We build floor-care appliances for a large household brand that reopens our price every year. For its next range it wants a robot that vacuums and mops, with a dock that empties it, refills it, and washes and dries its mops.

1. Volume is 50,000 sets a year. The cost aim is €230 ex works, falling 3% a year. Bought units should be common types that we can source twice.
2. The robot passes under furniture with 110 mm of clearance and through a 400 mm gap.
3. With the robot parked, the dock takes at most 400 mm of width, 520 mm of depth and 480 mm of height.
4. The robot runs 2.5 hours on a charge and travels at 0.25 m/s or more. Its suction source gives at least 15 kPa, and it carries 200 ml of dust.
5. It mops right up to the skirting on at least one side, and sweeps to within 10 mm of a room corner.
6. It crosses carpet with 8 mm pile without wetting it, climbs 15 mm door sills and never drives off a stair.
7. Owners should not have to cut long hair out of it by hand.
8. The dock holds 4 L of clean water, 3 L of dirty water and 2 L of dust. It washes with hot water.
9. Supply is 230 V through our standard lead with an angled IEC 60320 C13 connector. Water heating is rated at 1,550 W. IEC 60335 applies, and owners will spill water.
10. Daily care needs no tools.
11. We have assembly lines and a toolroom. Regular suppliers cover machining, castings, pressings, tube and wire work, sheet metal, extrusion, plastics, rubber, powder metal, textiles, foams, electronics and catalogue drives.

## Design

## What the house asks of the machine

The robot will weigh about 3.5 kg, or 34 N. The hard cases are a wheel climbing a sill with half that weight on it, a pad scrubbing while it is pushed sideways, and a dirty-water tank under vacuum. In the dock, up to 8 L of water stands above mains parts.

## Parking a 353 mm robot in 520 mm

The robot is round, 353 mm over its rubbing strip, so that it can turn on the spot. A tower standing wholly behind it would have 520 − 353 = 167 mm of depth. The bag chamber (114 mm) and the emptying motor in line behind it (101 mm) already need 215 mm. So the robot reverses 127 mm under a tower 238 mm deep, and the bag, motor and tanks sit above it. Each tank spans the full width, one behind the other, and both use the same lid, gasket and latch.

A lidar turret brings the robot to 97 mm. A camera alone would be lower, but 110 mm leaves room for the turret, which also works in the dark.

## Mopping to the wall, but not on the carpet

One disc covering the same 269 mm would have to sit behind the wheels, and would then stick out of the body. Two 132 mm pads fit. At rest the right pad ends 42 mm short of the robot's side, so its gearcase swings 44° about its own motor and puts the pad 2 mm past the strip.

Each pad presses with about 3.6 N, spring and wet weight together. Even at a friction of 1, its 46 mm mean radius asks 0.17 N m; the drive is rated at 0.25 N m. Swinging asks 3.6 N × 59 mm = 0.21 N m plus the pad drive's reaction of 0.25, so 0.46 N m. The stepper gives 0.13 × 5 = 0.65 N m before losses, and a slip clutch guards it.

Two extra lift motors would be the obvious way to raise the pads. The cost aim rules them out: each output gear carries a nut of 8 mm lead, and reversing the pad motor winds the pad up 10 mm. A lip seal keeps the spindle from turning along.

## Corners and hair

A fixed side brush would stop 24 mm short of a corner. On a 42 mm arm that swings out 45°, its bristles stop 5 mm short. The arm's stepper is rated at 0.18 N m after its 5:1 sector; the brush drive's reaction takes 0.035 of that, and the rest is for drag on the floor.

At full speed the roller turns at 1,200 rpm with 0.08 N m, which is 3.8 N at its fins. Its core is an aluminium extrusion, because it must hold four fins and a long slot for two toothed blades. When the roller reverses, a one-way clutch holds a sloping cam still, and this strokes one blade by 3 mm each turn.

A stepper cam lifts the roller unit. The unit's 4 N at 50 mm from its pivot becomes 9.3 N on the cam finger at 21.5 mm. With a 13° slope and friction of 0.25 that is about 0.03 N m, against 0.04 rated.

## Wheels over a 15 mm sill

A 70 mm wheel on a 15 mm edge has a lever of 29 mm, so 17 N asks 0.49 N m. The brushed motor and its 64:1 train give 0.45 N m steadily and 0.9 at peak. At the peak, the last wheel's teeth carry 0.9 / 0.0168 = 54 N. With module 0.7, a 7.2 mm face and a form factor of 0.3, that is 36 MPa in acetal, which yields at about 65 MPa; the teeth's life at the steady load, 18 MPa, is to be tested. The 2.4 mm face of the other wheels would see 107 MPa and fail.

The output runs in a 10 × 19 × 5 ball bearing. The glass-filled nylon gearcase is itself the suspension arm, and fits either side. A sloping skid under the nose starts 19.6 mm above the floor and lifts the caster onto the sill. A 0.25 kg steel weight in the nose keeps the caster down when bin, tank and pads are full.

## Water above a mains supply

Heating a whole 4 L tank by 44 K would take 8 minutes at 1,550 W. A flow heater warms 0.5 L/min by the same amount, only when needed. Relays never run it together with the 600 W emptying motor.

A pump in the dirty line would meet hair and grit, so an air pump evacuates the dirty tank instead. Lifting water 395 mm takes 3.9 kPa; the pump can reach 15 kPa, which puts about 750 N on each long tank wall. Seven ribs across the lid prop these walls at the top; the stress and sag below the ribs have to be worked out.

All tank ports lie on the left. The supply and control board stand on the right, behind a dam on the liner's roof, and the mains cable passes through a collared hole. Foam seals the tank deck to the housings.

## Shapes for the moulds

At 50,000 a year, moulding suits nearly every shaped piece. Most walls have 0.6° of draft, and most faces where mould halves meet along the pull lean by 4°. ABS serves for covers, flame-retardant ABS for the tower's housings, liner and deck, flame-retardant polycarbonate round the emptying motor, polypropylene for wash and drying parts, and acetal for most gears. The two housings overlap with 0.8 mm of play a side, since 343 mm of ABS can vary by 0.7 mm at 0.2% of shrinkage scatter. Foam and flat rubber are die cut.

## Bought units, leads and hoses

Motors, steppers, bearings, cells, pumps and valves are catalogue types. The fan draws 60 W / 14.4 V = 4.2 A, more than the 3 A of one plug contact, so each pole has two leads. Leads to swinging units have slack. Hoses are silicone, with barbs and clips in the dock.

## Assembly and care

Gearboxes are built aside. The chassis then takes sensors, wheels, roller, brush arm, air path and mop units from above or below, then the main board, shell and bumper. The battery goes in from below, behind four screws. In the dock, the tower is built on its liner and screwed to the base before the rear housing and deck close it.

Owners lift out the bin and tanks, pull pads off their magnets, unclip the roller guard and slide out the wash tray. Changing the side brush takes a screwdriver.

## Check against the brief

1. Cost: not costed, so neither the €230 nor the yearly fall of 3% is shown; both need prices for moulds, parts and bought units before release. Reversing lifts, shared gears, common wheel arms and common tank lids serve it; more than seventy moulds weigh against it. Double sourcing: met for the small motors, steppers and bearings; missed for units such as the fan, lidar and emptying motor, as another make would need new mountings. The emptying motor has a case and rubber mounts of its own that can change with it. Each of the others must sit in an adapter, so that a second make changes only that piece; the room and cost this takes have to be worked out.
2. Clearances: met, 97 mm high and 358 mm wide with bristles.
3. Dock: met, 358 wide and about 470 deep with the robot's bristles, and 427 mm high.
4. Run time: to be tested. The 75 Wh pack allows 30 W on average, so full fan power (60 W) cannot last 2.5 hours. At the loads above, the roller gives out 10 W and the pads, at 180 rpm, 6 W; with about half lost in motors and gears, they alone would use up the 30 W. So the controller turns the roller at 500 rpm, for 8 to 14 W: the torque stays the same, so the losses may fall little with the speed. On carpet the pads stand still and the fan gets 10 W, which leaves 6 to 12 W for wheels, brush, sensors and boards. On hard floor the pads turn at 90 rpm, for 6 to 10 W, and the fan gets 5 W, which leaves only 1 to 10 W. If that is too little, 18650 cells of 3.4 Ah instead of 2.6 allow 9 W more, at a higher price. Whether that is enough, and whether the floor still gets clean, is to be tested; full power is for short spells and costs run time. Speed: met, 0.30 m/s. Suction: met at the fan, rated 17 kPa, but only near full power; throttled to 10 W it gives 5 kPa, and at 5 W 3 kPa, as pressure goes with the two-thirds power of the watts. Dust: met, about 230 ml.
5. Skirting: reach met on the right, 2 mm past the strip; steering that close to the wall is to be tested. Corner: met on the right, 5 mm short with the bumper touching both walls. Between the pads 5 mm stays dry, and 49 mm with the right pad out; the next lane must cover it.
6. Carpet: pad height met, 10 mm; the lift's reliance on seal drag, and the drag of the nose skid 6 mm above the floor, are to be tested. Sills: to be tested, as the belly, 10 mm up, slides over narrow ones and the tyre lugs must bite the edge. Stairs: to be tested. Sensors lead the caster by 28 mm, which asks 1.6 m/s² of braking, and more once the delay of sensor and controller is counted, as each 10 ms costs 3 mm. These four don't look straight back, and retreating the way it came fails once someone has moved the robot or its wheels have slipped, so a fifth cliff sensor looks down under the tail, 159 mm behind the axle. It is set to trip at 60 mm, as the wash tray can lie 45 mm below it while the robot docks.
7. Hair: to be tested.
8. Clean water: met, about 4.7 L. Dirty water: met, about 3.3 L when the float starts to lift. Dust: not shown, as the 2.5 L bag finds about 2.1 L in its chamber only if it fills every corner; what it holds must be measured, and less than 2 L asks for a larger chamber. Hot washing: to be tested. So are emptying, refilling, and the time that the 45 W dryer needs for wet pads.
9. Supply: met for current, as heater and electronics together draw 7.1 A through a 10 A inlet. The recess leaves 29 mm for the angled connector; whether that is enough has to be checked on the drawing of the buyer's lead. IEC 60335 and spills: missed, as the heater and emptying motor stand on the wet side of the dam. Both must get hoods that keep drips and hose leaks off their live parts, with a way out for the motor's exhaust. Their shape has to be worked out, and so has a new path for the motor's cable, which runs down into an exhaust hole and would lead water in. The mains inlet lies close to the feed pump and its hoses with only a boot over its terminals; it needs a shield, unless the boot proves tight against a leaking hose. The model that follows has neither these hoods, nor this shield, nor the adapters of point 1. It can't be released without the hoods, nor without the shield unless the boot proves tight.
10. Daily care: met.

One tooling weakness remains: the turret cap's mould shuts on upright faces over 13 mm and will wear there. Before release these faces must lean like the others, or the mould must get hardened inserts that can be replaced.

design.py (build123d, millimetres) builds the pieces and their assembly, and ends with product, the parts list, where each made piece names the folder of its shop programs. Its other words: bodies: what moves as one, the first standing still; joins: how the copies of a body hold; joints: a tree, each at 0 in the pose drawn; stops: copies that meet at the end of a range; couples: gears, screws, belts and cables; followers: pushed along until they touch; springs: their two ends; cables: drawn only; order: each copy with the way it comes from, and how far; show: about six seconds of the product at work; limbs: a latch, tab or flap that bends as part of its piece; yearly: how many are made in a year; spec: the ratings, loads, sizes and flows of such a product; drives: what moves each axis; tools: tool points with their payload. Part 1 of 6:

FILE: design.py
"""Robot vacuum and mop with its washing and emptying dock."""
import functools
import math

from build123d import *


# ---------------------------------------------------------------- Moulding and screws
DRAFT = 0.6
SLOPE = math.tan(math.radians(DRAFT))
WALL = 2
SHUT_OFF = 4  # the lean of the faces on which cavity and core meet along the pull
LARGE = dict(clear=3.2, pilot=2.3, depth=9.5, boss=6.2)  # 2.9 x 9.5 thread-forming screw
SMALL = dict(clear=2.4, pilot=1.7, depth=6.5, boss=4.6)  # 2.2 x 6.5 thread-forming screw
EAR, WASHER_T = 2, 0.5  # mounting ears of bought units, and washers
PIN_GRIP = 0.02  # pins in their holes; the knurls of pins, shafts and nuts stand 0.1 higher and aren't drawn
SEAT_GRIP = 0.06  # bearings, magnets and valves in their seats
GATE_SINK = 0.6  # a gate lies this far below a face that runs or seats
LEAD_IN = 0.4  # at the mouths of seats and bores, and on the ends of pins
FEED_HOSE, DRAIN_HOSE, DRIP_HOSE = (4, 6), (6, 8), (2, 3)  # bore and outside of the silicone hoses
BARB_L, CLIP_L = 12, 5

# ---------------------------------------------------------------- Robot, outside (from its centre; it faces -x, +y is its right)
ROBOT_X = -406
BODY_R, SKIRT_Z, TOP_Z, SKIN = 175, 20.5, 82, 2.5
RIM_R, COVER_R, COVER_Z, SEAM_X = 171.5, 165, 79.5, -49
SHELL_X, BUMPER_Z, FLANGE_Z, BUMPER_TRAVEL = 10.5, 21.2, 76.2, 3
DECK_Z, LEDGE_Z, LEDGE_R, STEP_R, SIDE_SHIFT = 76, 74, 169, 148, 7
SIDE_TAB_X, END_LAND = -14, 0.5  # the tabs behind the bumper's ends, and what a bevel leaves of these ends at their foot
TURRET_X, TURRET_R, TURRET_TOP, TURRET_EAVES, TURRET_HOLE = -60, 34, 97, 91, 78
TURRET_POSTS, TURRET_FOOT_R = (0, 65, 130, -130, -65), 31.8
BUTTON_X, BUTTON_L, BUTTON_W, BUTTON_PITCH = -126, 36, 20, 18
FLAP_ANGLE, FLAP_W, FLAP_Z = -44.3, 26, (29, 75)
FLAP_HINGE, FLAP_NECK_Z, FLAP_SPRING_Z, FLAP_SWING = (168.6, -38.3), (39.8, 51.8), 34.6, 36  # radius and angle of the pin
VENT_ANGLES, VENT_SPAN, VENT_TOP, VENT_PITCH, VENT_H = (23.3, 28.3, 33.3), 4.4, 72.7, 4.6, 1.8
WINDOW_Y, WINDOW_Z, WINDOW_H = 48, 64.5, 20
CONTACT_Y, CONTACT_Z, FUNNEL_W, FUNNEL_H, FUNNEL_X, PORT_D = 33, 33, 26, 16, 163, 20
CAMERA_Z = 48

# ---------------------------------------------------------------- Robot, inside
FLOOR_Z, PLATE_Z, PLATE_TOP = 12, 23.5, 25.5
BOWL_R, BOWL_END = 157, 13
SHELL_POSTS = [(x, s * y) for x, y in ((-96, 104), (-63, 84), (22, 85), (46, 151), (142, 72)) for s in (-1, 1)]
POST_TOP = 73
BUMPER_BOSS_Y, BUMPER_SPRING_Y, BUMPER_SPRING_Z, BUMPER_SEAT_X, BUMPER_FLAG_Y = (-128, -60, 60, 128), 60, 29, -141, 100
BUMPER_PEGS = [(-148, -55), (-148, 55)]
BATTERY_X, BATTERY_Y, BATTERY_TOP, BATTERY_SOCKET = (-112.5, -73.5), (-94.2, 38.2), 53, (-81, -37)
BATTERY_SCREWS = [(-118.5, -68), (-118.5, 26), (-67.5, -76), (-67.5, -10)]
BATTERY_H, BATTERY_PADS, BATTERY_PLUG, SKID_Y, SKID_Z = 38.6, (-66, 12), 7, 22, 6
WEIGHT_AT, WEIGHT_SIZE, WEIGHT_SCREWS = (-126, -58, 26), (20, 64, 25), (-18, 18)  # it keeps the caster down with a full bin, a full tank and wet pads
BOARD_Z, BOARD_T = 59, 1.6
MAIN_BOARD = [(-156, -42), (-148, -74), (-130, -92), (-74, -92), (-74, -46), (-96, -46), (-96, 44), (-156, 44)]
MAIN_BOARD_RESTS = [(-134, 41), (-139, -46)]
MAIN_BOARD_HOLES = [(-108, -87), (-79, -51), (-108, -22), (-108, 22)]
REAR_BOARD_X, REAR_BOARD_Y, REAR_PLUGS = 160.5, 15, {"main board": (0, 4.2), "tail cliff": (11, 4.2), "contacts": (24, 4.2)}  # these plugs lie above the water tank
CASTER_X, CASTER_TRAIL, CASTER_R, CASTER_WELL, CASTER_ROOF = -134, 6, 11, 18.7, 27
STEM_D, STEM_HEAD, STEM_Z, STEM_L, STEM_GROOVE = 4, (7, 1.6), 23.8, 16.7, (14.3, 15)
CLIFF_SENSORS = [(-156, -36, PLATE_TOP, 90), (-156, 36, PLATE_TOP, -90), (20, -160, PLATE_TOP, 0), (20, 160, PLATE_TOP, 0), (158.7, 13, PLATE_TOP, 90)]  # the front ones lead the caster by 28; the robot brakes in 15; the last one looks down under the tail, between the pads
SENSOR_EAR = 13
CARPET_SENSOR, SPEAKER, DOSING_PUMP, WALL_SENSOR = (-57, -30), (68, -134), (79, -60), (-97, 124)
CAMERA_POSTS, CAMERA_EAR_Z = [(-143, -16), (-143, 16)], 39
BUMP_SWITCH_X, BUMP_SWITCH_Z = -123.2, 31  # the flag cuts the beam halfway through the bumper's travel
MAIN_PLUGS = {  # x, y and angle of each socket
    "right wheel": (-100, 35.5, 90), "right mop": (-100, 24, 90), "left mop": (-100, 16.5, 90), "fan": (-100, 3.5, 90), "pump": (-100, -8.6, 90), "rear board": (-100, -20, 90), "battery": (-105.5, -37, 90),
    "brush": (-143, 39.5, 0), "brush stepper": (-133.5, 39.5, 0), "mop stepper": (-122, 39.5, 0), "lift stepper": (-110.5, 39.5, 0),
    "right bump": (-142.5, 32, 0), "right front cliff": (-133.5, 32, 0), "wall": (-124.5, 32, 0), "right cliff": (-115.5, 32, 0), "right drop": (-107.5, 31, 90),
    "camera": (-143.5, 18, 90), "left front cliff": (-152, -20, 90), "left bump": (-152, -30, 90), "lidar": (-107.5, 12.5, 90),
    "roller": (-78, -59, 90), "carpet": (-78, -68, 90), "left wheel": (-78, -81, 90), "left cliff": (-98, -87.5, 0), "left drop": (-88.5, -87.5, 0), "speaker": (-89, -50.5, 0), "home": (-152, 18, 90)}
LIDAR_EARS, LIDAR_EAR_Z = [(TURRET_X + a * 29, b * 29) for a in (-1, 1) for b in (-1, 1)], 68
BIN_X, BIN_Y, BIN_TOP = (14, 62), 68, 75
INLET_Y, INLET_Z, OUTLET_Y, OUTLET_Z, EMPTYING_X, EMPTYING_Z = 35, (30.5, 41), 24, (59, 69.8), (35, 51.5), (29, 69)
BIN_CATCH_Y, BIN_CATCH_Z = (-48, 48), (71, 72.7)
FILTER_X, FILTER_Y, FILTER_TOP, DUCT_X, DUCT_Y, DUCT_TOP = (48.7, 58), 35.3, 72.8, (30, 56), -69.5, 75.5
FAN_X, FAN_R, FAN_Z, FAN_DUCT_R, FAN_POST_Y = 97, 30, (28.5, 53), 28, 35
DUCT_SCREWS = [(60, -113), (92, -125)]
TANK_X, TANK_Y, TANK_TOP, TANK_SCREWS = (130, 155), (-5, 64), 60, [(124, 34), (124, 49)]
DRIP_HOLES, HOSE_HOLE = [(70, -74), (82, 58), (125.5, 24)], 3.05  # over the two pads, and for the tank's overflow

# Gear trains: tooth counts in pairs, from the motor on
MODULE, FINAL_MODULE, FINE_MODULE, SECTOR_MODULE, BACKLASH = 0.6, 0.7, 0.4, 0.8, 0.13
PINION, FINAL_PINION, WHEEL = 14, 12, 56
WHEEL_TRAIN = [(PINION, WHEEL)] * 2 + [(FINAL_PINION, 48)]  # the last stage of wheels and pads has the coarse, wide teeth that their torque asks for
MOP_TRAIN = [(PINION, WHEEL)] * 2 + [(FINAL_PINION, 36)]
ROLLER_TRAIN = [(22, WHEEL), (PINION, 36)]
BRUSH_TRAIN = [(PINION, WHEEL)] * 3
SECTOR_PINION, SECTOR_TEETH = 12, 60
SECTOR_CENTRES = SECTOR_MODULE * (SECTOR_PINION + SECTOR_TEETH) / 2
GEAR_Z, GEAR_STEP, GEAR_FACE, OUTPUT_Z, FINAL_Z = 2.3, 4.5, 2.4, (2.6, 6.8), (2.4, 9.6)  # from the motor's face
PINION_FACE, FINAL_PINION_FACE, GEAR_GATE_R, MOP_GEAR_RING = 6.2, 7.8, 4.4, (13.8, 19.2)  # the gates lie clear of the lids' bosses and ribs
FINE_Z, FINE_STEP, FINE_FACE, FINE_WALL = 1.8, 2.9, 2.5, 1.5
CASE_DEPTH, ROLLER_CASE_DEPTH, BRUSH_CASE_DEPTH = 16.1, 11.6, 10.6
CASE_R, SLEEVE_D, MOTOR_D, GEAR_PIN = 20.5, 29.4, 24.4, 2
MOTOR_FACE, ROLLER_MOTOR_FACE = [(0, -8.5), (0, 8.5)], [(0, -8), (0, 8)]  # tapped holes of the 370 and 310 motors, and of the 385
WHEEL_CASE_SCREWS = [(-11.5, 0), (52.5, -17.6), (52.5, 17.6)]
MOP_CASE_SCREWS = [(-11.5, 0), (55, -15.5), (55, 15.5)]
ROLLER_CASE_SCREWS = [(-12.2, 0), (8, -14.3), (38, 13.9)]
BRUSH_CASE_SCREWS = [(-11.5, 0), (21, -12.2), (21, 12.2)]
PIN_FOOT, PIN_SLOT = (1, -1), 0.25  # floors of the blind holes that stop the two gear pins; the lid's slot takes up this much either way
ROLLER_CASE_EARS, ROLLER_TOP_EAR, ROLLER_EAR_T = [(23.4, -24), (23.4, 24)], 1, 1.6
SMALL_STEPPER, LARGE_STEPPER, STEPPER_EAR_T = (24, 19, 8, 15.5), (35, 25, 10.5, 21), 0.8  # 24BYJ48 and 35BYJ46: across, long, offset of the shaft, ears
STEPPER_BORE = (4.93, 2.96)  # tight on the double-flat 5 x 3 shaft

WHEEL_R, WHEEL_W, WHEEL_Y, RIM_D, LUGS = 35, 20, 118, 62, 24
ARM_Y, PIVOT_Z, WHEEL_DROP, SLEEVE_L, CRADLE_Y = 129.5, 42, 30, 22.5, (108, 126)  # the nose skid takes a step of 20
HORN_HOLE, SPRING_Y, SPRING_END = (-2, 27), 146.6, (32, 68)
HOOD_SCREWS = [(-85, 117, PIVOT_Z), (44, 120, PLATE_TOP + 8)]
DROP_SWITCH, DROP_SWITCH_Z, PLUNGER_OUT = (-66.5, 135.5), 61, 4.3  # its plunger stands over the nose of the wheel arm
DROP_CAM_R, DROP_CAM_ANGLE = 16.5, 138  # a cam on that nose trips it when the wheel hangs 20 down, and not on a sill

ROLLER_X, ROLLER_Z, ROLLER_R, CORE_R, CORE_Z = -15, 20, 21, 12, (-74.5, 71)  # the fins bend 1 on the floor
CAP_SCREWS = [(0, -9.5), (0, 9.5)]
FRAME_X, FRAME_Y, FRAME_Z, FRAME_PIVOT, FRAME_ARM_Y, ROLLER_CASE_ANGLE = (-39, 9), 86, (8, 44), (-65, 22), 60, 60
GUARD_HOOK_Y, GUARD_SPRING_L, GUARD_ROOM_Z, COLLAR_X = (-45, 45), 40, 20, 11.9
BLADE_T, BLADE_R, BLADE_PITCH, BLADE_STROKE, BLADE_TAIL, BLADE_CAM_Z, BLADE_CAM_ANGLE = 0.46, (6, 16.5), 4, 3, (8.5, 10.5), 77.6, 9
LIFT_STEPPER, LIFT_STEPPER_Z, LIFT_CAM_Z, LIFT_CAM_ANGLE, LIFT_FINGER_R = (-50, 25), 33.5, 43.5, 13, 6.5

BRUSH_PIVOT, BRUSH_ANGLE, BRUSH_SWING, BRUSH_FACE_Z, BRUSH_R = (-122, 64), 68, (-20, 45), 20.5, 78  # the bristles stand 4 to 7 past the robot's side, and reach into a corner
BRUSH_TUBE_TOP, BRUSH_PINION_ANGLE, BRUSH_LUG_R, BRUSH_LIFT = 48, 10, 30, 4

PAD_X, PAD_Y, PAD_D, PAD_Z, PAD_T, PAD_LIFT, LEAD = 105, 68.5, 132, 10, 6, 10, 8
PAD_DROP = {-1: 0, 1: PAD_LIFT}
PAD_PRESS, PAD_FLOAT, PAD_SPRING_Z = 1.5, 2.8, (35, 48)  # at work the spindle goes on down, and a spring presses the pad with 2.6 N
MOP_FACE_Z, MOP_ANGLES, MOP_SWING, MOP_PINION_ANGLE, MOP_STEPPER_Z = 55, {-1: 230, 1: -26}, 44, 82, 52  # swung out, the pad stands 2 past the rubbing strip
HOME_SENSOR, HOME_SENSOR_Z = (90, 58.5), 45  # it sees the right gearcase when that is in
MOP_LID_EARS = [(21, 25), (79.5, 0)]
SOCKET_Z, SOCKET_HEX, NUT_Z, BUSH = (21, 42), 8, (42, 48.5), (14, 17, 5)
SCREW_Z = (PAD_SPRING_Z[0] + PAD_FLOAT, NUT_Z[1] + PAD_LIFT + PAD_PRESS)  # the lead screw, up to its collar

# ---------------------------------------------------------------- Dock (x from the tower's front)
DOCK_D, DOCK_Y, DOCK_H, DOCK_R, DOCK_WALL = 238, 175, 427, 15, 3.5
HOUSING_TOP, HOUSING_SEAM, FRONT_X, SCOOP_Y, BAY_Y, BAY_TOP = 254, 113, 10, 171, 166.5, 120
LAP, LAP_WALL, LAP_PLAY = 3, 1.4, 0.8  # the lap at the housings' seam; its play on each side takes up the scatter of their widths
PANEL_X, PANEL_Z = 43, 126
CHANNEL_BLEND = 4
RECESS_X, RECESS_Y, RECESS_Z, CHANNEL_X, CHANNEL_Z, CHANNEL_Y, CLIP_Y = 207, -84, (30, 120.5), 222, (16, 35.5), -54, (-160.5, -92)
SPOOL_Y, SPOOL_Z, SPOOL_X, SPOOL_TABS, SPOOL_SCREWS = (-59, 130), (50, 99), 236, (-31, 93.5), [(-40, 74.5), (100, 74.5)]
GRILLE_Y, GRILLE_Z, GRILLE_PITCH, GRILLE_COUNT, GRILLE_D = -155.5, 44.5, (4.9, 3.2), (13, 24), 2.4
REAR_SCREWS = [(y, z) for y in (-12, 112) for z in (38, 115)]
INLET = (150, 75)
TANK_D, TANK_PITCH, TANK_Z, TANK_FLOOR, LID_Z = 118.5, 119.5, (255.3, 412.4), 262, 415.5
LATCH_X, LATCH_W, LATCH_Z, LATCH_AXIS, TAB_Z, POCKET_Y = -4.5, 48, 349, (-171.6, 399.9), 402.5, 168
CATCH_Z = 386
GRIP_X, GRIP_W, GRIP_L, GRIP_DEPTH = 16, 36, 104, 28
HINGE_AXIS, HINGE_W, HINGE_LUGS, HINGE_LUG_Z = (171, 419), 60, (-25, 25), 398
TANK_DOUBLE_WALL = (161, 171)
CLEAN_PORTS, DIRTY_PORTS, FLOAT_BOSS = [(10, -135)], [(-15, -108), (-15, -138)], (-20, 93)  # all ports lie on the left, away from supply and board
PORT_HOSES, PORT_FOOT, PORT_LEDGE, PORT_RING = (FEED_HOSE, DRAIN_HOSE, FEED_HOSE), 252.5, 257.6, (14.4, 20, 1.7)  # clean, drain and air
LID_PROPS, DECK_GAP, DECK_FOAM = range(-123, 124, 41), 1.5, 2.2
DECK_GATE = (-42, 0)  # from the middle of the dirty tank
RAMP_X, RAMP_Y, RAMP_Z, TRACK_Y, RIB_PITCH, RIB_COUNT = (-219, -45), 170, (2, 14.5), (104, 144), 10, 13
HUMP_L, HUMP_Y, HUMP_Z = 47, 25, 8.4
BASE_Z, BASE_END, BASIN_Z, BASIN_R, RAMP_HOOK_Y = 22, 217, 5, 72, (-60, 60)
DOCKED_X, DOCKED_RISE, DOCKED_PITCH = -48, 14.4, 2.8  # the docked robot: wheels behind their stops, caster on the hump
BAY_R, ROOF_TOP, PAD_ROOM_Z, PORT_Y, PORT_Z = 180, 123.5, 44, (-135, -114), (47, 98)
LINER_LEGS, DECK_POSTS = [(x, s * y) for x, y in ((59, 158.5), (150, 155)) for s in (-1, 1)], [(x, s * y) for x, y in ((26, 144), (192, 156)) for s in (-1, 1)]
CHAMBER_X, CHAMBER_Y, CHAMBER_Z, BAG_PORT = (6.3, 120), 110, (127, 242), (90, 160)
FRONT_SCREWS, CHAMBER_FEET = [(s * 119, z) for s in (-1, 1) for z in (145, 228)], [(34, -118), (34, 118)]
PANEL_MAGNETS = [(-135, 186), (135, 186)]
VACUUM_AT, VACUUM_EAR_R, VACUUM_EAR_ANGLES, VACUUM_END = (-40, 185), 60, (40, 140, 220, 320), 221.5
MOUNT_SQUEEZE = 0.5  # the motor case clamps the motor between its two rubber mounts
CHIMNEY_X, CHIMNEY_Y, ELBOW_SCREWS = (72, 112), (-146, -113), [(62, -130), (122, -130)]
BLOCK_X, BLOCK_Y, BLOCK_FEET = 133, 50, [(143, -36), (143, 36)]
SPOUTS, SPOUT_L, NOZZLE_L = [(-21, 29), (21, 29)], 4, 16
SUMP_X, SUMP_Y, SUMP_Z, DIP_PIPE, PROBE_AT, PROBE_Z = (120, 153), 14, 3, (146, -8.5), (146, 7), 15  # the probe trips with the tray half full
MAINS_HOLE, DAM_Y, DOCK_EYE_Y = (171, 155), 63.2, 24
DRYER_SCREWS, DRYER_AT, DRYER_TOP = [(169, -101), (169, 101)], (169, 45), 40
DOCK_BOARD_AT, DOCK_BOARD_SIZE, DOCK_BOARD_Z = (163, 105), (70, 80), 128
DOCK_PLUGS = {"supply": (-30, 0, 90), "dryer": (30, -22, 90), "contacts": (-12, -35, 0), "beacon": (2, -35, 0), "clean level": (-21, 35, 0), "dirty level": (-12, 35, 0), "feed pump": (4, 35, 0), "valve": (14, 35, 0), "air pump": (18, -35, 0), "basin level": (31, -8, 90), "heater sensor": (31, 2, 90)}
DOCK_UNITS = {"heater": (165, 42, DOCK_BOARD_Z, 0, 29), "supply": (80, 137, DOCK_BOARD_Z, 0, 40), "feed": (160, 128, BASE_Z, 0, 28), "air": (160, -128, BASE_Z, 0, 28), "valve": (114, 141, BASE_Z, 90, 16)}  # x, y, z, angle, ear
FEET = [(x, s * y) for x, y in ((-12, 132), (203, 152)) for s in (-1, 1)]

ACROSS = Plane.YZ  # outlines in y and z, pulled along x
SIDEWAYS = Plane.XZ  # outlines in x and z, pulled along -y


# ================================================================ Outlines and features
def polar(radius, angle, about=(0, 0)):
    return about[0] + radius * math.cos(math.radians(angle)), about[1] + radius * math.sin(math.radians(angle))


def poly(points, radius=0):
    """A polygon; a corner is rounded by its third number, or else by radius."""
    corners, runs = [Vector(p[0], p[1]) for p in points], []
    if sum(a.cross(b).Z for a, b in zip(corners, corners[1:] + corners[:1])) < 0:
        return poly(points[::-1], radius)
    for k, (corner, point) in enumerate(zip(corners, points)):
        r, back, on = point[2] if len(point) > 2 else radius, (corners[k - 1] - corner).normalized(), (corners[(k + 1) % len(corners)] - corner).normalized()
        half = math.radians(back.get_angle(on)) / 2
        runs.append([corner + back * (r / math.tan(half)), corner + (back + on).normalized() * (r / math.sin(half) - r), corner + on * (r / math.tan(half))] if r else [corner])
    return traced(runs)


def traced(runs):
    """A face through points and three-point arcs, with straight lines between them."""
    edges = []
    for run, following in zip(runs, runs[1:] + runs[:1]):
        if len(run) == 3:
            edges.append(Edge.make_three_point_arc(*run))
        if (Vector(run[-1]) - Vector(following[0])).length > 1e-6:
            edges.append(Edge.make_line(run[-1], following[0]))
    return Face(Wire(edges))


def rect(x0, x1, y0, y1, radius=0):
    return poly([(x0, y0), (x1, y0), (x1, y1), (x0, y1)], radius)


def oblong(x, y, length, width, radius=0):
    return rect(x - length / 2, x + length / 2, y - width / 2, y + width / 2, radius)


def disc(x, y, d):
    return Face(Wire.make_circle(d / 2, Plane((x, y, 0), x_dir=(0.8, 0.6, 0))))


def hexagon(x, y, across):
    return poly([polar(across / math.sqrt(3), a, (x, y)) for a in range(0, 360, 60)])


def hull(*circles):
    """The band round circles (x, y, r), which are listed anticlockwise."""
    normals = [math.degrees(math.atan2(b[1] - a[1], b[0] - a[0]) - math.acos((a[2] - b[2]) / math.dist(a[:2], b[:2]))) for a, b in zip(circles, circles[1:] + circles[:1])]
    return traced([[polar(c[2], normals[k - 1] + part * ((normals[k] - normals[k - 1]) % 360), c) for part in (0, 0.5, 1)] for k, c in enumerate(circles)])


def slot(a, b, width):
    return hull((*a, width / 2), (*b, width / 2))


def segment(x, radius, chord, side):
    """What lies on that side of x = chord in a circle about (x, 0)."""
    half = math.sqrt(radius**2 - (chord - x) ** 2)
    return traced([[(chord, -side * half), (x + side * radius, 0), (chord, side * half)]])


def notch(x, z, width, end):
    """A round-ended notch about (x, z), open at height end, with draft."""
    way, mouth = math.copysign(1, end - z), width / 2 + abs(end - z) * 0.03
    runs = [[(x - way * width / 2, z), (x, z - way * width / 2), (x + way * width / 2, z)], [(x + way * mouth, end)], [(x - way * mouth, end)]]
    return traced(runs)


def turned(outline, angle, to=(0, 0)):
    return outline.moved(Location((to[0], to[1], 0), (0, 0, angle)))


def prism(outline, z0, z1, draft=DRAFT, on=Plane.XY):
    """The outline at z0, extruded to z1 and narrowing on the way by its draft."""
    base, way = Pos(0, 0, z0) * outline.face(), math.copysign(1, z1 - z0)
    solid = Solid.extrude(base, (0, 0, z1 - z0))
    if draft:
        walls = [f for f in solid.faces() if abs(f.normal_at().Z) < 0.5]
        solid = solid.draft(walls, Plane((0, 0, z0), z_dir=(0, 0, way)), draft)
    return on.location * solid


def level_edges(solid, height, axis=Axis.Z):
    return solid.edges().filter_by_position(axis, height - 0.001, height + 0.001)


def rounded(solid, radius, height):
    """The solid with its edges at that height rounded."""
    return solid.fillet(radius, level_edges(solid, height))


def rooted(solid, radius, floor, way=1):
    """As much of the solid as stands that way from a floor, with a fillet round its root."""
    ground = prism(oblong(0, 0, 1000, 1000), floor, floor - way * 100, 0)
    standing = solid + ground
    return standing.fillet(radius, [edge for edge in level_edges(standing, floor) if edge.length < 999]) - ground


def blend(part, radius, height, axis=Axis.Z):
    """Rounds the inside corners at that height."""
    fillet([edge for edge in level_edges(part, height, axis) if edge.is_interior], radius)


def stair(x, top, foot, back, y0, y1):
    """A step in a mould's parting: its tread reaches from back to x, and its riser leans down from there."""
    run = math.copysign((top - foot) * math.tan(math.radians(SHUT_OFF)), x - back)
    return prism(poly([(back, foot), (back, top), (x, top), (x + run, foot)]), -y0, -y1, 0, SIDEWAYS)


def listed(outlines):
    return outlines if isinstance(outlines, list) else [outlines]


def pad(outlines, z0, z1, draft=DRAFT, on=Plane.XY):
    add([prism(o, z0, z1, draft, on) for o in listed(outlines)])


def pocket(outlines, z0, z1, draft=DRAFT, on=Plane.XY):
    cut([prism(o, z0, z1, draft, on) for o in listed(outlines)])


def holes(points, d, z0, z1, on=Plane.XY):
    pocket([disc(*p[:2], d) for p in points], z0, z1, 0, on)


def lead_in(points, d, face, way, size=LEAD_IN, on=Plane.XY):
    """Chamfers the mouths of holes that go that way from a face."""
    pocket([disc(*p[:2], d + 2 * size) for p in points], face, face + way * (size + 0.05), 45, on)


def barb(point, hose, root, way, on=Plane.XY):
    """A barbed hose spigot with room for a clip."""
    shoulder = root + way * (BARB_L - 4)
    pad(disc(*point, hose[0] + 0.75), root, shoulder, DRAFT, on)
    pad(disc(*point, hose[0] + 1), shoulder, root + way * BARB_L, 6, on)


def pilots(points, face, way, screw=LARGE, on=Plane.XY):
    holes(points, screw["pilot"], face, face + way * screw["depth"], on)


def posts(points, root=None, face=None, screw=LARGE, on=Plane.XY):
    """Screw posts from root to their face, or as rows (x, y, root, face). A tall one is cored from behind its root."""
    rows, bores = points if root is None else [(*p[:2], root, face) for p in points], []
    for x, y, root, face in rows:
        way, tall = math.copysign(1, root - face), abs(root - face)
        cored = tall > 2 * screw["depth"] + 2
        deep = screw["depth"] if cored else max(tall, screw["depth"] - 1.5)
        bores.append(prism(disc(x, y, screw["pilot"]), face, face + way * deep, DRAFT * (deep > 9.5), on))
        if cored:
            bores.append(prism(disc(x, y, screw["boss"] - 2.6), face + way * (screw["depth"] + 1.5), root + way * WALL, -DRAFT, on))
    add([prism(disc(x, y, screw["boss"]), face, root, -DRAFT, on) for x, y, root, face in rows])
    cut(bores)


def cut(solids):
    add(solids, mode=Mode.SUBTRACT)


def side_cut(slides):
    cut([room for _, rooms in slides for room in rooms])


def both(function):
    return [function(side) for side in (-1, 1)]


def flanks(teeth, module, middle):
    """One involute tooth about the angle middle; pinions are shifted out and wheels in."""
    shift, pitch, pressure = 0.3 if teeth < 25 else -0.3, module * teeth / 2, math.radians(20)
    base, root, tip = pitch * math.cos(pressure), pitch + module * (shift - 1.25), pitch + module * (shift + 1)
    involute = lambda angle: math.tan(angle) - angle
    half = lambda r: math.degrees(module * (math.pi / 2 + 2 * shift * math.tan(pressure) - BACKLASH) / (2 * pitch) + involute(pressure) - involute(math.acos(min(base / r, 1))))
    radii = [root, max((root + tip) / 2, pitch), tip]
    return [[polar(r, middle - half(r)) for r in radii], [polar(r, middle + half(r)) for r in radii[::-1]]]


def gear(teeth, module):
    """A pinion has a tooth on its x axis, a wheel a gap."""
    return traced([run for k in range(teeth) for run in flanks(teeth, module, (k + 0.5 * (teeth >= 25)) * 360 / teeth)])


def sector(mesh, first, last):
    """Teeth from first to last degrees past a gap at the angle mesh."""
    pitch = 360 / SECTOR_TEETH
    return traced([[(0, 0)], *[run for k in range(math.floor(first / pitch), math.ceil(last / pitch)) for run in flanks(SECTOR_TEETH, SECTOR_MODULE, mesh + (k + 0.5) * pitch)]])


def axes(train, modules=(MODULE, MODULE, FINAL_MODULE)):
    """Where the shafts of a train lie along its gearcase."""
    return [sum(module * (a + b) / 2 for (a, b), module in zip(train[:k], modules)) for k in range(len(train) + 1)]


def ratio(train):
    return math.prod(b / a for a, b in train)


# ---------------------------------------------------------------- Sizes that follow from those above
WHEEL_AXES, MOP_AXES, ROLLER_AXES, BRUSH_AXES = axes(WHEEL_TRAIN), axes(MOP_TRAIN), axes(ROLLER_TRAIN), axes(BRUSH_TRAIN, [FINE_MODULE] * 3)
ARM_TILT = math.degrees(math.asin((PIVOT_Z - WHEEL_R) / WHEEL_AXES[-1]))
PIVOT_X = -WHEEL_AXES[-1] * math.cos(math.radians(ARM_TILT))
MOP_PIVOTS = {s: polar(-MOP_AXES[-1], MOP_ANGLES[s], (PAD_X, s * PAD_Y)) for s in (-1, 1)}
ROLLER_MOTOR = polar(-ROLLER_AXES[-1], -ROLLER_CASE_ANGLE, (ROLLER_X, ROLLER_Z))
FLAP_PIN = polar(*FLAP_HINGE)
STEPPERS = {  # x, y, z of the shaft's foot, and the way that the body lies
    "lift": (*LIFT_STEPPER, LIFT_STEPPER_Z, 180),
    "brush": (*polar(SECTOR_CENTRES, BRUSH_PINION_ANGLE, BRUSH_PIVOT), BRUSH_TUBE_TOP - 1.2, BRUSH_PINION_ANGLE),
    "mop": (*polar(SECTOR_CENTRES, MOP_PINION_ANGLE, MOP_PIVOTS[1]), MOP_STEPPER_Z, 35),
}
STOP_RISE = WHEEL_R + 12 * math.tan(math.radians(ARM_TILT)) + CASE_R / math.cos(math.radians(ARM_TILT))  # the arm's top, 12 ahead of the axle


def stepper_ears(name):
    x, y, _, angle = STEPPERS[name]
    _, _, offset, ear = LARGE_STEPPER if name == "mop" else SMALL_STEPPER
    return [polar(ear, angle + turn, polar(offset, angle, (x, y))) for turn in (-90, 90)]


def in_case(point, angle, origin):
    """A point of a gearcase that lies at that angle."""
    return polar(point[1], angle + 90, polar(point[0], angle, origin))


def docked(x, z):
    """Where a point of the robot lies once it is in the dock."""
    return in_case((x, z - WHEEL_R), DOCKED_PITCH, (DOCKED_X, DOCKED_RISE + WHEEL_R))


NOZZLE_Z, BEACON_Z = (round(docked(x, z)[1], 1) for x, z in ((FUNNEL_X + 3, CONTACT_Z), (BODY_R, WINDOW_Z)))


def wall_x(y, radius=BODY_R - SKIN):
    return math.sqrt(radius**2 - y**2)


def wall_r(z, radius=BODY_R):
    return radius - (z - SKIRT_Z) * SLOPE


def unit_ears(name):
    x, y, _, angle, ear = DOCK_UNITS[name]
    return [polar(s * ear, angle, (x, y)) for s in (-1, 1)]


# ================================================================ Robot: shells and covers
def window_outline(gap=0):
    return slot((WINDOW_H / 2 - WINDOW_Y, WINDOW_Z), (WINDOW_Y - WINDOW_H / 2, WINDOW_Z), WINDOW_H + 2 * gap)


def flap_outline(gap=0):
    """Seen from behind: the opening runs along x, so that the rear slide forms it"""
    return oblong(polar(BODY_R - 0.8, FLAP_ANGLE)[1], sum(FLAP_Z) / 2, FLAP_W * math.cos(math.radians(FLAP_ANGLE)) + 2 * gap, FLAP_Z[1] - FLAP_Z[0] + 2 * gap, 6.6 + gap)


def funnel_mouths(gap=0):
    return [*both(lambda s: oblong(s * CONTACT_Y, CONTACT_Z, FUNNEL_W + 2 * gap, FUNNEL_H + 2 * gap, 5 + gap)), disc(0, CONTACT_Z, PORT_D + 2 * gap)]


def drum(radius, z0=SKIRT_Z, z1=TOP_Z):
    """The round body with the draft of its wall."""
    return prism(disc(0, 0, 2 * wall_r(z0, radius)), z0, z1)


def upper_shell_slides():
    vents = [rect(*sorted(s * polar(BODY_R, a + k * VENT_SPAN / 2)[1] for k in (-1, 1)), z - VENT_H / 2, z + VENT_H / 2)
             for s in (-1, 1) for a in VENT_ANGLES for z in (VENT_TOP - row * VENT_PITCH for row in range(5))]
    rear = [prism(o, 158, 200, -DRAFT, ACROSS) for o in [window_outline(), *funnel_mouths(1)]]
    rear += [prism(o, wall_x(abs(o.center().X) + 8) - 2, 200, 0, ACROSS) for o in vents]
    return [("+X", rear + [prism(flap_outline(), 100, 200, -DRAFT, ACROSS) - drum(BODY_R - SKIN - 2, 0, 100)])]


def upper_shell_steps():
    """The parting runs level with the ledge, down the tabs' front edges, and from their feet down to the skirt."""
    foot = SKIRT_Z - 1
    return [stair(SIDE_TAB_X, LEDGE_Z, foot, -220, -220, 220) - prism(disc(0, 0, 2 * STEP_R), foot, TOP_Z, 0),
            *(prism(outline, PLATE_TOP + 0.5, foot, -SHUT_OFF) for outline in (disc(0, 0, 2 * LEDGE_R + 2), segment(0, BODY_R - SKIN - 0.6, SHELL_X + 0.1, 1)))]


def make_upper_shell(slides=True):
    with BuildPart() as shell:
        pad(segment(0, BODY_R, SHELL_X, 1), SKIRT_Z, TOP_Z)
        pocket(disc(0, 0, 2 * RIM_R), DECK_Z + WALL, TOP_Z + 1, -DRAFT)
        pad(segment(SIDE_SHIFT, LEDGE_R, SHELL_X + 2, -1), DECK_Z, LEDGE_Z, 0)  # ledge under the bumper's flange
        pad(disc(0, 0, 2 * STEP_R), DECK_Z + WALL, LEDGE_Z, 0)
        tabs = prism(rect(SIDE_TAB_X, 13, -200, 200), PLATE_TOP, TOP_Z, 0) - upper_shell_steps()[0]
        add(prism(disc(0, 0, 2 * LEDGE_R + 2), PLATE_TOP + 0.5, LEDGE_Z + 1) & tabs)  # seen through the gaps at the sides
        pocket(disc(0, 0, 2 * (BODY_R - SKIN)), SKIRT_Z, PLATE_TOP + 0.5)
        pocket(segment(0, wall_r(SKIRT_Z, BODY_R - SKIN), SHELL_X + 2.5, 1), SKIRT_Z, DECK_Z)
        pocket(disc(0, 0, 2 * LEDGE_R - 2), PLATE_TOP, LEDGE_Z)
        pocket(disc(0, 0, 2 * (STEP_R - WALL)), LEDGE_Z - 1, DECK_Z, 0)
        pad(disc(TURRET_X, 0, 2 * TURRET_R + 5.4) - disc(TURRET_X, 0, 2 * TURRET_R + 1.4), DECK_Z + WALL, TOP_Z + 0.5)  # collar round the turret
        # Deck under the covers
        pad([disc(*p, 11.5) for p in SHELL_POSTS], DECK_Z + 1, POST_TOP, 2)
        pocket([disc(*p, 8) for p in SHELL_POSTS], DECK_Z + WALL, POST_TOP + WALL, 2)
        holes(SHELL_POSTS, LARGE["clear"], POST_TOP, DECK_Z)
        posts(LIDAR_EARS, DECK_Z, LIDAR_EAR_Z)
        pad(disc(*MOP_PIVOTS[1], 11), DECK_Z, MOP_FACE_Z + CASE_DEPTH + WALL + 0.3, 0)  # holds the swinging mop unit down
        pad(disc(*STEPPERS["mop"][:2], 4), DECK_Z, DECK_Z - 4)  # upper bearing of its pinion
        pad(disc(*STEPPERS["mop"][:2], 3.91), DECK_Z - 4, DECK_Z - 4.6, 45)
        add(prism(slot(FLAP_PIN, polar(BODY_R, FLAP_HINGE[1]), 4.4), FLAP_NECK_Z[1] + 0.2, DECK_Z, -DRAFT) & drum(BODY_R - 1))  # for the flap's pin
        pocket(disc(*FLAP_PIN, 2), FLAP_NECK_Z[1] + 0.2, DECK_Z - 2)
        pad([disc(*p, 4) for p in BUMPER_PEGS], DECK_Z, DECK_Z + 2.4, 0)
        pocket([disc(TURRET_X, 0, 58), disc(*MOP_PIVOTS[1], 6.2), rect(BIN_X[0] - 0.6, BIN_X[1] + 0.6, -BIN_Y - 0.6, BIN_Y + 0.6, 6),
                *both(lambda s: disc(BUTTON_X + s * BUTTON_PITCH / 2, 0, 13))], POST_TOP - 1, TOP_Z)
        holes([polar(TURRET_FOOT_R, a, (TURRET_X, 0)) for a in TURRET_POSTS if a % 130 == 0], SMALL["clear"], DECK_Z, TOP_Z)
        if slides:
            side_cut(upper_shell_slides())
    return shell.part


def bumper_boss_end(y):
    return 7 - wall_x(y)


def camera_outline(gap=0):
    return slot((-23, CAMERA_Z), (23, CAMERA_Z), 18 + 2 * gap)


def bumper_slides():
    eye = prism(oblong(WALL_SENSOR[0], 38, 20, 9, 3), -133, -200, -DRAFT, SIDEWAYS)
    return [("-X", [prism(camera_outline(), -166, -200, -DRAFT, ACROSS)]), ("+Y", [eye])]


def bumper_lifters():
    return [("+X", [prism(rect(bumper_boss_end(y) - 13, bumper_boss_end(y) + 0.5, y - 3.6, y + 3.6), 31.5, DECK_Z + 1, 0) for y in BUMPER_BOSS_Y])]


def bumper_end():
    """x and y of the edge on which the mould parts at the bumper's ends, at its foot and under the flange."""
    rise = (FLANGE_Z - BUMPER_Z) * SLOPE
    return (0, BODY_R - END_LAND), (-rise, wall_x(rise, BODY_R - SKIN - rise))


def bumper_steps():
    """The core fills the bumper up to its flange, and leans down between its ends."""
    (_, y0), (x, y1) = bumper_end()
    foot = BUMPER_Z - 1
    between = prism(poly([(-y0, foot), (y0, foot), (y0, BUMPER_Z), (y1, FLANGE_Z), (-y1, FLANGE_Z), (-y0, BUMPER_Z)]), -10, 10, 0, ACROSS)
    return [(stair(x, FLANGE_Z, foot, -6, -200, 200) & between) + prism(segment(0, COVER_R, -5, -1), foot, FLANGE_Z, 0)]


def make_bumper(slides=True):
    flange, (low, high) = FLANGE_Z, bumper_end()
    with BuildPart() as bumper:
        pad(segment(0, BODY_R, 0, -1), BUMPER_Z, TOP_Z)
        with BuildSketch(Plane.XZ) as strip:  # rubbing strip
            Polygon((-170, BUMPER_Z), (-170, 27.5), (-174, 27.5), (-176.4, 25.5), (-176.5, BUMPER_Z), align=None)
        add(revolve(strip.sketch, Axis.Z, mode=Mode.PRIVATE) & prism(rect(-200, -16, -200, 200), BUMPER_Z, 30, 20))
        pocket(disc(0, 0, 2 * (BODY_R - SKIN)), BUMPER_Z, flange)
        for s in (-1, 1):  # a bevel inside each end runs out upward, so that the mould parts on a leaning edge
            foot = poly([(x, s * y) for x, y in ((low[0] + 1, low[1] + 0.7), (low[0] - 4, low[1] - 2.8), (low[0] + 1, low[1] - 2.8))])
            cut(Solid.make_loft([Pos(0, 0, BUMPER_Z) * foot.outer_wire(), Vertex(high[0], s * high[1], flange)], True))
        pocket(disc(0, 0, 2 * RIM_R), flange + WALL, TOP_Z + 1, -DRAFT)
        pocket([disc(0, 0, 2 * (STEP_R + BUMPER_TRAVEL + 1)), *(slot((x - BUMPER_TRAVEL + 0.1, y), (x - 0.1, y), 4.2) for x, y in BUMPER_PEGS)], flange, TOP_Z, 0)
        # Bosses for the lower rim and flags for the bump switches
        inside = drum(BODY_R - 1)
        for y in BUMPER_BOSS_Y:
            end = bumper_boss_end(y)
            add(prism(rect(end - 14, end, y - 2.6, y + 2.6), PLATE_Z - 0.3, 40, -DRAFT) & prism(poly([(end - 15, 20), (end + 2, 20), (end + 2, 32.4), (end - 15, 34.5)]), -200, 200, 0, SIDEWAYS) & inside)
            add(prism(poly([(end - 15, flange - 0.4), (end + 0.7, flange - 0.05), (end + 0.7, flange + 1), (end - 15, flange + 1)]), -y - 4, 4 - y, 0, SIDEWAYS) & inside)  # draft for the lifter
        pilots([(bumper_boss_end(y) - 2.6, y) for y in BUMPER_BOSS_Y], PLATE_Z - 0.3, 1, SMALL)
        add(both(lambda s: prism(oblong(-wall_x(BUMPER_FLAG_Y), s * BUMPER_FLAG_Y, 13, 1.2), BUMP_SWITCH_Z, flange + 1, -DRAFT) & inside))
        if slides:
            side_cut(bumper_slides())
    return bumper.part


def make_bumper_rim():
    with BuildPart() as rim:
        pad(segment(0, BODY_R - SKIN - 0.2, -4, -1), BUMPER_Z, PLATE_Z - 0.3, 0)
        pocket([disc(3.5, 0, 325.2), rect(-76, 0, -151, 151), disc(*polar(BRUSH_AXES[3], BRUSH_ANGLE, BRUSH_PIVOT), 30), *(oblong(x + 2, y, 18, 16, 2) for x, y, _, _ in CLIFF_SENSORS[:2])], BUMPER_Z, PLATE_Z, 0)
        spots = [(bumper_boss_end(y) - 2.6, y) for y in BUMPER_BOSS_Y]
        holes(spots, SMALL["clear"], BUMPER_Z, PLATE_Z)
    return rim.part


def make_camera_window():
    with BuildPart() as window:
        add(prism(camera_outline(-0.1), -166, -180, -DRAFT, ACROSS) & drum(BODY_R))
        add(prism(camera_outline(2), -160, -180, -DRAFT, ACROSS) & drum(BODY_R - SKIN))
        cut(drum(BODY_R - SKIN - 1.2))
    return window.part


def cover_features(magnets):
    """Rings that stand on the deck and hold magnets over its screws."""
    pad([disc(*p, 9.6) for p in magnets], COVER_Z, DECK_Z + WALL, 0)
    pad([disc(*p, 7.7) for p in magnets], DECK_Z + WALL, DECK_Z + 1.5, 0)
    holes(magnets, 6, DECK_Z, DECK_Z + 4.5)


FRONT_MAGNETS, LID_MAGNETS = SHELL_POSTS[:4], SHELL_POSTS[6:]


def make_front_cover():
    with BuildPart() as cover:
        pad(segment(0, COVER_R, SEAM_X - 0.3, -1), COVER_Z, TOP_Z, 0)
        chamfer(cover.edges().filter_by(GeomType.CIRCLE).sort_by(Axis.Z)[-1], 0.8)
        pocket(poly([(SEAM_X + 1, -129), (SEAM_X + 1, 129), (SEAM_X - 11.5, 108), (SEAM_X - 11.5, -108)]), TOP_Z, TOP_Z - 1.2, 20)  # finger recess
        pocket([disc(TURRET_X, 0, TURRET_HOLE), button_outline(0.3)], COVER_Z, TOP_Z, 0)
        cover_features(FRONT_MAGNETS)
    return cover.part

def make_top_lid():
    with BuildPart() as lid:
        pad(segment(0, COVER_R, SEAM_X + 0.3, 1), COVER_Z, TOP_Z, 0)
        chamfer(lid.edges().filter_by(GeomType.CIRCLE).sort_by(Axis.Z)[-1], 0.8)
        pocket(disc(TURRET_X, 0, TURRET_HOLE), COVER_Z, TOP_Z, 0)
        pad([rect(x - 0.7, x + 0.7, -120, 120) for x in (-10, 75, 105)], COVER_Z, DECK_Z + WALL, 0)
        pad([rect(x - 0.7, x + 0.7, -55, 55) for x in (BIN_X[0] + 3, BIN_X[1] - 3)], COVER_Z, BIN_TOP + 1.9, 0)  # hold the bin down
        cover_features(LID_MAGNETS)
    return lid.part


def button_outline(gap=0):
    return slot((BUTTON_X - (BUTTON_L - BUTTON_W) / 2, 0), (BUTTON_X + (BUTTON_L - BUTTON_W) / 2, 0), BUTTON_W + 2 * gap)


def make_button_pad():
    with BuildPart() as keys:
        pad(button_outline(3), DECK_Z + WALL, COVER_Z, 0)
        pad(button_outline(), COVER_Z, TOP_Z, 0)
        pocket(oblong(BUTTON_X, 0, 1.2, 30), TOP_Z, TOP_Z - 1.5, 0)
        pad(both(lambda s: disc(BUTTON_X + s * BUTTON_PITCH / 2, 0, 5)), DECK_Z + WALL, BOARD_Z + BOARD_T + 5.25, 2)
    return keys.part


def make_turret_cap():
    foot = DECK_Z + WALL
    with BuildPart() as cap:
        pad(disc(0, 0, 2 * TURRET_R), TURRET_EAVES, TURRET_TOP)
        chamfer(cap.edges().sort_by(Axis.Z)[-1], 0.6)
        pocket(disc(0, 0, 2 * TURRET_R - 5), TURRET_TOP, TURRET_TOP - 0.3, 0)  # the spun face lies inside a rim
        pocket(disc(0, 0, 2 * TURRET_R - 4), TURRET_EAVES, TURRET_TOP - 2.3)
        for a in TURRET_POSTS:
            post = prism(turned(rect(TURRET_R - 4.5, TURRET_R + 3, -2.3, 2.3), a), foot, TURRET_TOP - 2, -DRAFT)
            add([post & prism(disc(0, 0, 2 * TURRET_R + 0.8), foot, TURRET_EAVES), post & prism(disc(0, 0, 2 * TURRET_R - 2), TURRET_EAVES, TURRET_TOP)])
        pocket([disc(*polar(TURRET_FOOT_R, a), SMALL["pilot"] + 0.05) for a in TURRET_POSTS if a % 130 == 0], foot, foot + SMALL["depth"])
    return cap.part


def make_rear_window():
    with BuildPart() as window:
        add(prism(window_outline(-0.1), 158, 180, -DRAFT, ACROSS) & drum(BODY_R))
        add(prism(window_outline(1.3), 155, 180, -DRAFT, ACROSS) & drum(BODY_R - SKIN))
        cut(drum(BODY_R - SKIN - 1.2))
        cut(both(lambda s: prism(slot((s * CONTACT_Y - 4, WINDOW_Z), (s * CONTACT_Y + 4, WINDOW_Z), 14), 165, 180, -3, ACROSS) - drum(BODY_R - 2)))  # receiver eyes
        posts(both(lambda s: (s * REAR_BOARD_Y, WINDOW_Z)), 171, REAR_BOARD_X + BOARD_T, SMALL, ACROSS)
    return window.part


def funnels():
    """The lead-ins for the dock's two contacts and its refill nozzle."""
    section = lambda s, x, off, w, h, r: ACROSS.offset(x) * oblong(s * (CONTACT_Y - off), CONTACT_Z, w, h, r).outer_wire()
    return [*both(lambda s: Solid.make_loft([section(s, FUNNEL_X - 0.5, 1, 11, 8.5, 2), section(s, 175.5, -1, FUNNEL_W + 5, FUNNEL_H + 1, 5)], True)),
            prism(disc(0, CONTACT_Z, PORT_D + 0.6), 175.2, 169.5, 43, ACROSS)]


def make_contact_panel():
    with BuildPart() as panel:
        add(prism(rect(-54, 54, PLATE_TOP + 0.3, 46.6, 3), 150, 180, DRAFT, ACROSS) & drum(BODY_R - SKIN))
        for mouth in funnel_mouths(1.12):
            add(prism(mouth, 158, 180, DRAFT, ACROSS) & drum(BODY_R))
        cut(drum(BODY_R - SKIN - 1.8))
        for y in (-CONTACT_Y, CONTACT_Y):
            add(prism(oblong(y, CONTACT_Z + 1, 20, 14.4, 4), FUNNEL_X - 0.5, 171, -8, ACROSS) & drum(BODY_R - SKIN - 1))
            pad(disc(y, CONTACT_Z + 10, SMALL["boss"]), FUNNEL_X - 0.5, 168, -DRAFT, ACROSS)
            holes([(y, CONTACT_Z + 10)], SMALL["pilot"], FUNNEL_X - 0.5, BODY_R, ACROSS)
        pad(disc(0, CONTACT_Z, 13.6), FUNNEL_X + 3.8, 171.5, -15, ACROSS)
        cut(funnels())
        holes([(0, CONTACT_Z)], 10, FUNNEL_X, 175, ACROSS)
    return panel.part


FLAP_EYE, FLAP_EDGE = polar(FLAP_HINGE[0], FLAP_HINGE[1] - FLAP_ANGLE), 12  # in the door's own frame, whose x runs out through it


def flap_slides():
    nook = poly([(173, 10.2), (168.3, 8.8), (165, 9.3), (166.5, FLAP_EDGE), (167.5, FLAP_EDGE + 0.5), (173.9, FLAP_EDGE + 0.5), (173.9, 11)])
    return [("-Z", [prism(outline, FLAP_NECK_Z[1] + 0.5, -20, 0) for outline in (disc(*FLAP_EYE, 2.2), nook)])]


def make_side_flap(slides=True):
    """A door that the dock's suction swings out on a swan neck, against its spring."""
    plug, swing = Rot(0, 0, -FLAP_ANGLE) * prism(flap_outline(-0.2), 100, 150, 0, ACROSS), Vector(*polar(1, 13))
    face = (plug & Face.make_rect(80, 80, ACROSS.offset(wall_r(FLAP_Z[1]) - 0.5).shift_origin((wall_r(FLAP_Z[1]) - 0.5, 0, sum(FLAP_Z) / 2)))).face()
    neck = poly([(173.9, FLAP_EDGE), (166.5, FLAP_EDGE), (168.8, 16), (166, 18.8), (161.6, 8.6), (167.5, 6.4), (173, 6.2)])
    stop = hull((*FLAP_EYE, 2.6), (*polar(wall_r(FLAP_NECK_Z[1], BODY_R - SKIN) - 1, FLAP_HINGE[1] - FLAP_ANGLE + 1.9), 1))
    with BuildPart() as flap:
        add([prism(outline, 0, TOP_Z, 0) & prism(rect(0, 30, *FLAP_NECK_Z), BODY_R, BODY_R - 20, DRAFT, ACROSS) for outline in (neck, stop)])
        if slides:
            side_cut(flap_slides())
        add((plug & Solid.extrude(face.translate(swing * 3), swing * -9) & drum(BODY_R)) - [drum(BODY_R - SKIN), prism(rect(160, 180, FLAP_EDGE, 20), 0, TOP_Z, 0)])  # its front edge is bevelled behind, to swing clear
    return flap.part


# ================================================================ Dock: housings, tanks and ramp
def housing_plan(end, inset=0, radius=DOCK_R, start=HOUSING_SEAM):
    """The plan of a housing from its seam to its end wall, with the draft of its sides."""
    side = lambda x: DOCK_Y - inset - (x - HOUSING_SEAM) * math.copysign(SLOPE, end - HOUSING_SEAM)
    return poly([(start, -side(start)), (end, -side(end), radius), (end, side(end), radius), (start, side(start))])


def recess_outline(grow=0):
    return rect(RECESS_Y - grow, 200, RECESS_Z[0] - grow, RECESS_Z[1] + grow, 5 + grow)


def channel_outline(grow=0):
    low, high = CHANNEL_Z[0] - grow, CHANNEL_Z[1] + grow
    return poly([(-200, low), (CHANNEL_Y + grow, low, 10 + grow), (CHANNEL_Y + grow, high), (-200, high)])


def rim_slides():
    return [(way, [prism(rect(-40, 280, -220, 220), z, far, 0)]) for way, z, far in (("-Z", 0, -40), ("+Z", HOUSING_TOP, HOUSING_TOP + 40))]


def make_rear_housing():
    outside = prism(housing_plan(DOCK_D), 0, HOUSING_TOP, 0)
    with BuildPart() as housing:
        add(outside)
        pocket(housing_plan(DOCK_D - DOCK_WALL, DOCK_WALL, DOCK_R - DOCK_WALL, HOUSING_SEAM - 1), 0, HOUSING_TOP, 0)
        for outline, floor in ((recess_outline(DOCK_WALL), RECESS_X), (channel_outline(DOCK_WALL), CHANNEL_X)):
            add(ACROSS.location * rooted(prism(outline, DOCK_D, floor - DOCK_WALL), DOCK_WALL / 2, DOCK_D - DOCK_WALL, -1) & outside)
        blend(housing, DOCK_WALL / 2, RECESS_X - DOCK_WALL, Axis.X)
        pocket(recess_outline(), DOCK_D, RECESS_X, DRAFT, ACROSS)
        pocket(channel_outline(), DOCK_D, CHANNEL_X, DRAFT, ACROSS)
        lip = (CHANNEL_Y + CHANNEL_BLEND - 0.2, RECESS_Z[0] - CHANNEL_BLEND + 0.2)
        pocket(traced([[polar(CHANNEL_BLEND, a, lip) for a in (175, 135, 95)], [(lip[0], RECESS_Z[0] + 1)], [(CHANNEL_Y - 1, RECESS_Z[0] + 1)], [(CHANNEL_Y - 1, lip[1])]]), DOCK_D, CHANNEL_X, DRAFT, ACROSS)  # the channel blends into the recess
        pad([rect(y - 1.3, y + 1.3, CHANNEL_Z[0] - 1, CHANNEL_Z[1] + 1) for y in CLIP_Y], CHANNEL_X, DOCK_D - 2, DRAFT, ACROSS)  # cord clips
        jaw = traced([[(230, 30.2), (225.5, 25.7), (230, 21.2)], [(DOCK_D, 21)], [(DOCK_D, 30.4)]])
        cut([prism(jaw, -y - 3, -y + 3, 0, SIDEWAYS) for y in CLIP_Y])
        across, up = GRILLE_COUNT
        holes([(GRILLE_Y + GRILLE_PITCH[0] * (k + row % 2 / 2), GRILLE_Z + GRILLE_PITCH[1] * row) for row in range(up) for k in range(across)
               if not (row in (0, up - 1) and k in (0, across - 1))], GRILLE_D, DOCK_D - DOCK_WALL - 1, DOCK_D, ACROSS)
        holes(REAR_SCREWS + SPOOL_SCREWS, LARGE["clear"], RECESS_X - DOCK_WALL, RECESS_X, ACROSS)
        pocket(oblong(*INLET, 20, 27.5, 2), RECESS_X - DOCK_WALL, RECESS_X, 0, ACROSS)  # IEC 60320 C14 snap-in inlet, for a wall of 2
        pocket(oblong(*INLET, 27, 35, 3), RECESS_X - DOCK_WALL, RECESS_X - WALL, 10, ACROSS)
        pocket(oblong(0, HOUSING_TOP / 2, 2 * (DOCK_Y - DOCK_WALL + LAP_WALL + LAP_PLAY), HOUSING_TOP + 2), HOUSING_SEAM, HOUSING_SEAM + LAP, 0, ACROSS)  # lap
    return housing.part


def scoop(grow=0):
    """What the side scoops and the bay take from the front housing."""
    outer, inner = [poly([(-20, z - 1 - grow), (x + grow, z - grow, r + grow), (x + grow, 300), (-20, 300)]).outer_wire() for x, z, r in ((56, 23.5, 30), (39, 27, 18))]
    rims = [Solid.make_loft([SIDEWAYS.offset(s * (DOCK_Y + 0.2 - grow)) * outer, SIDEWAYS.offset(s * (SCOOP_Y - 0.6 - grow)) * inner], True) for s in (-1, 1)]
    return [*rims, prism(Face(inner), grow + 0.6 - SCOOP_Y, SCOOP_Y - 0.6 - grow, 0, SIDEWAYS)]


def front_housing_steps():
    """The core fills the bay's mouth up to the front face, and leans out to the feet of its jambs."""
    foot = lambda s: poly([(4, s * BAY_Y), (FRONT_X + 1, s * (BAY_Y - 1)), (FRONT_X + 1, s * (BAY_Y + 0.3)), (4, s * (BAY_Y + 0.3))])
    return [prism(rect(-BAY_Y - 0.5, BAY_Y + 0.5, -30, BAY_TOP + 0.5), FRONT_X, HOUSING_SEAM + 1, 0, ACROSS), *both(lambda s: prism(foot(s), -30, 26.4, 0))]
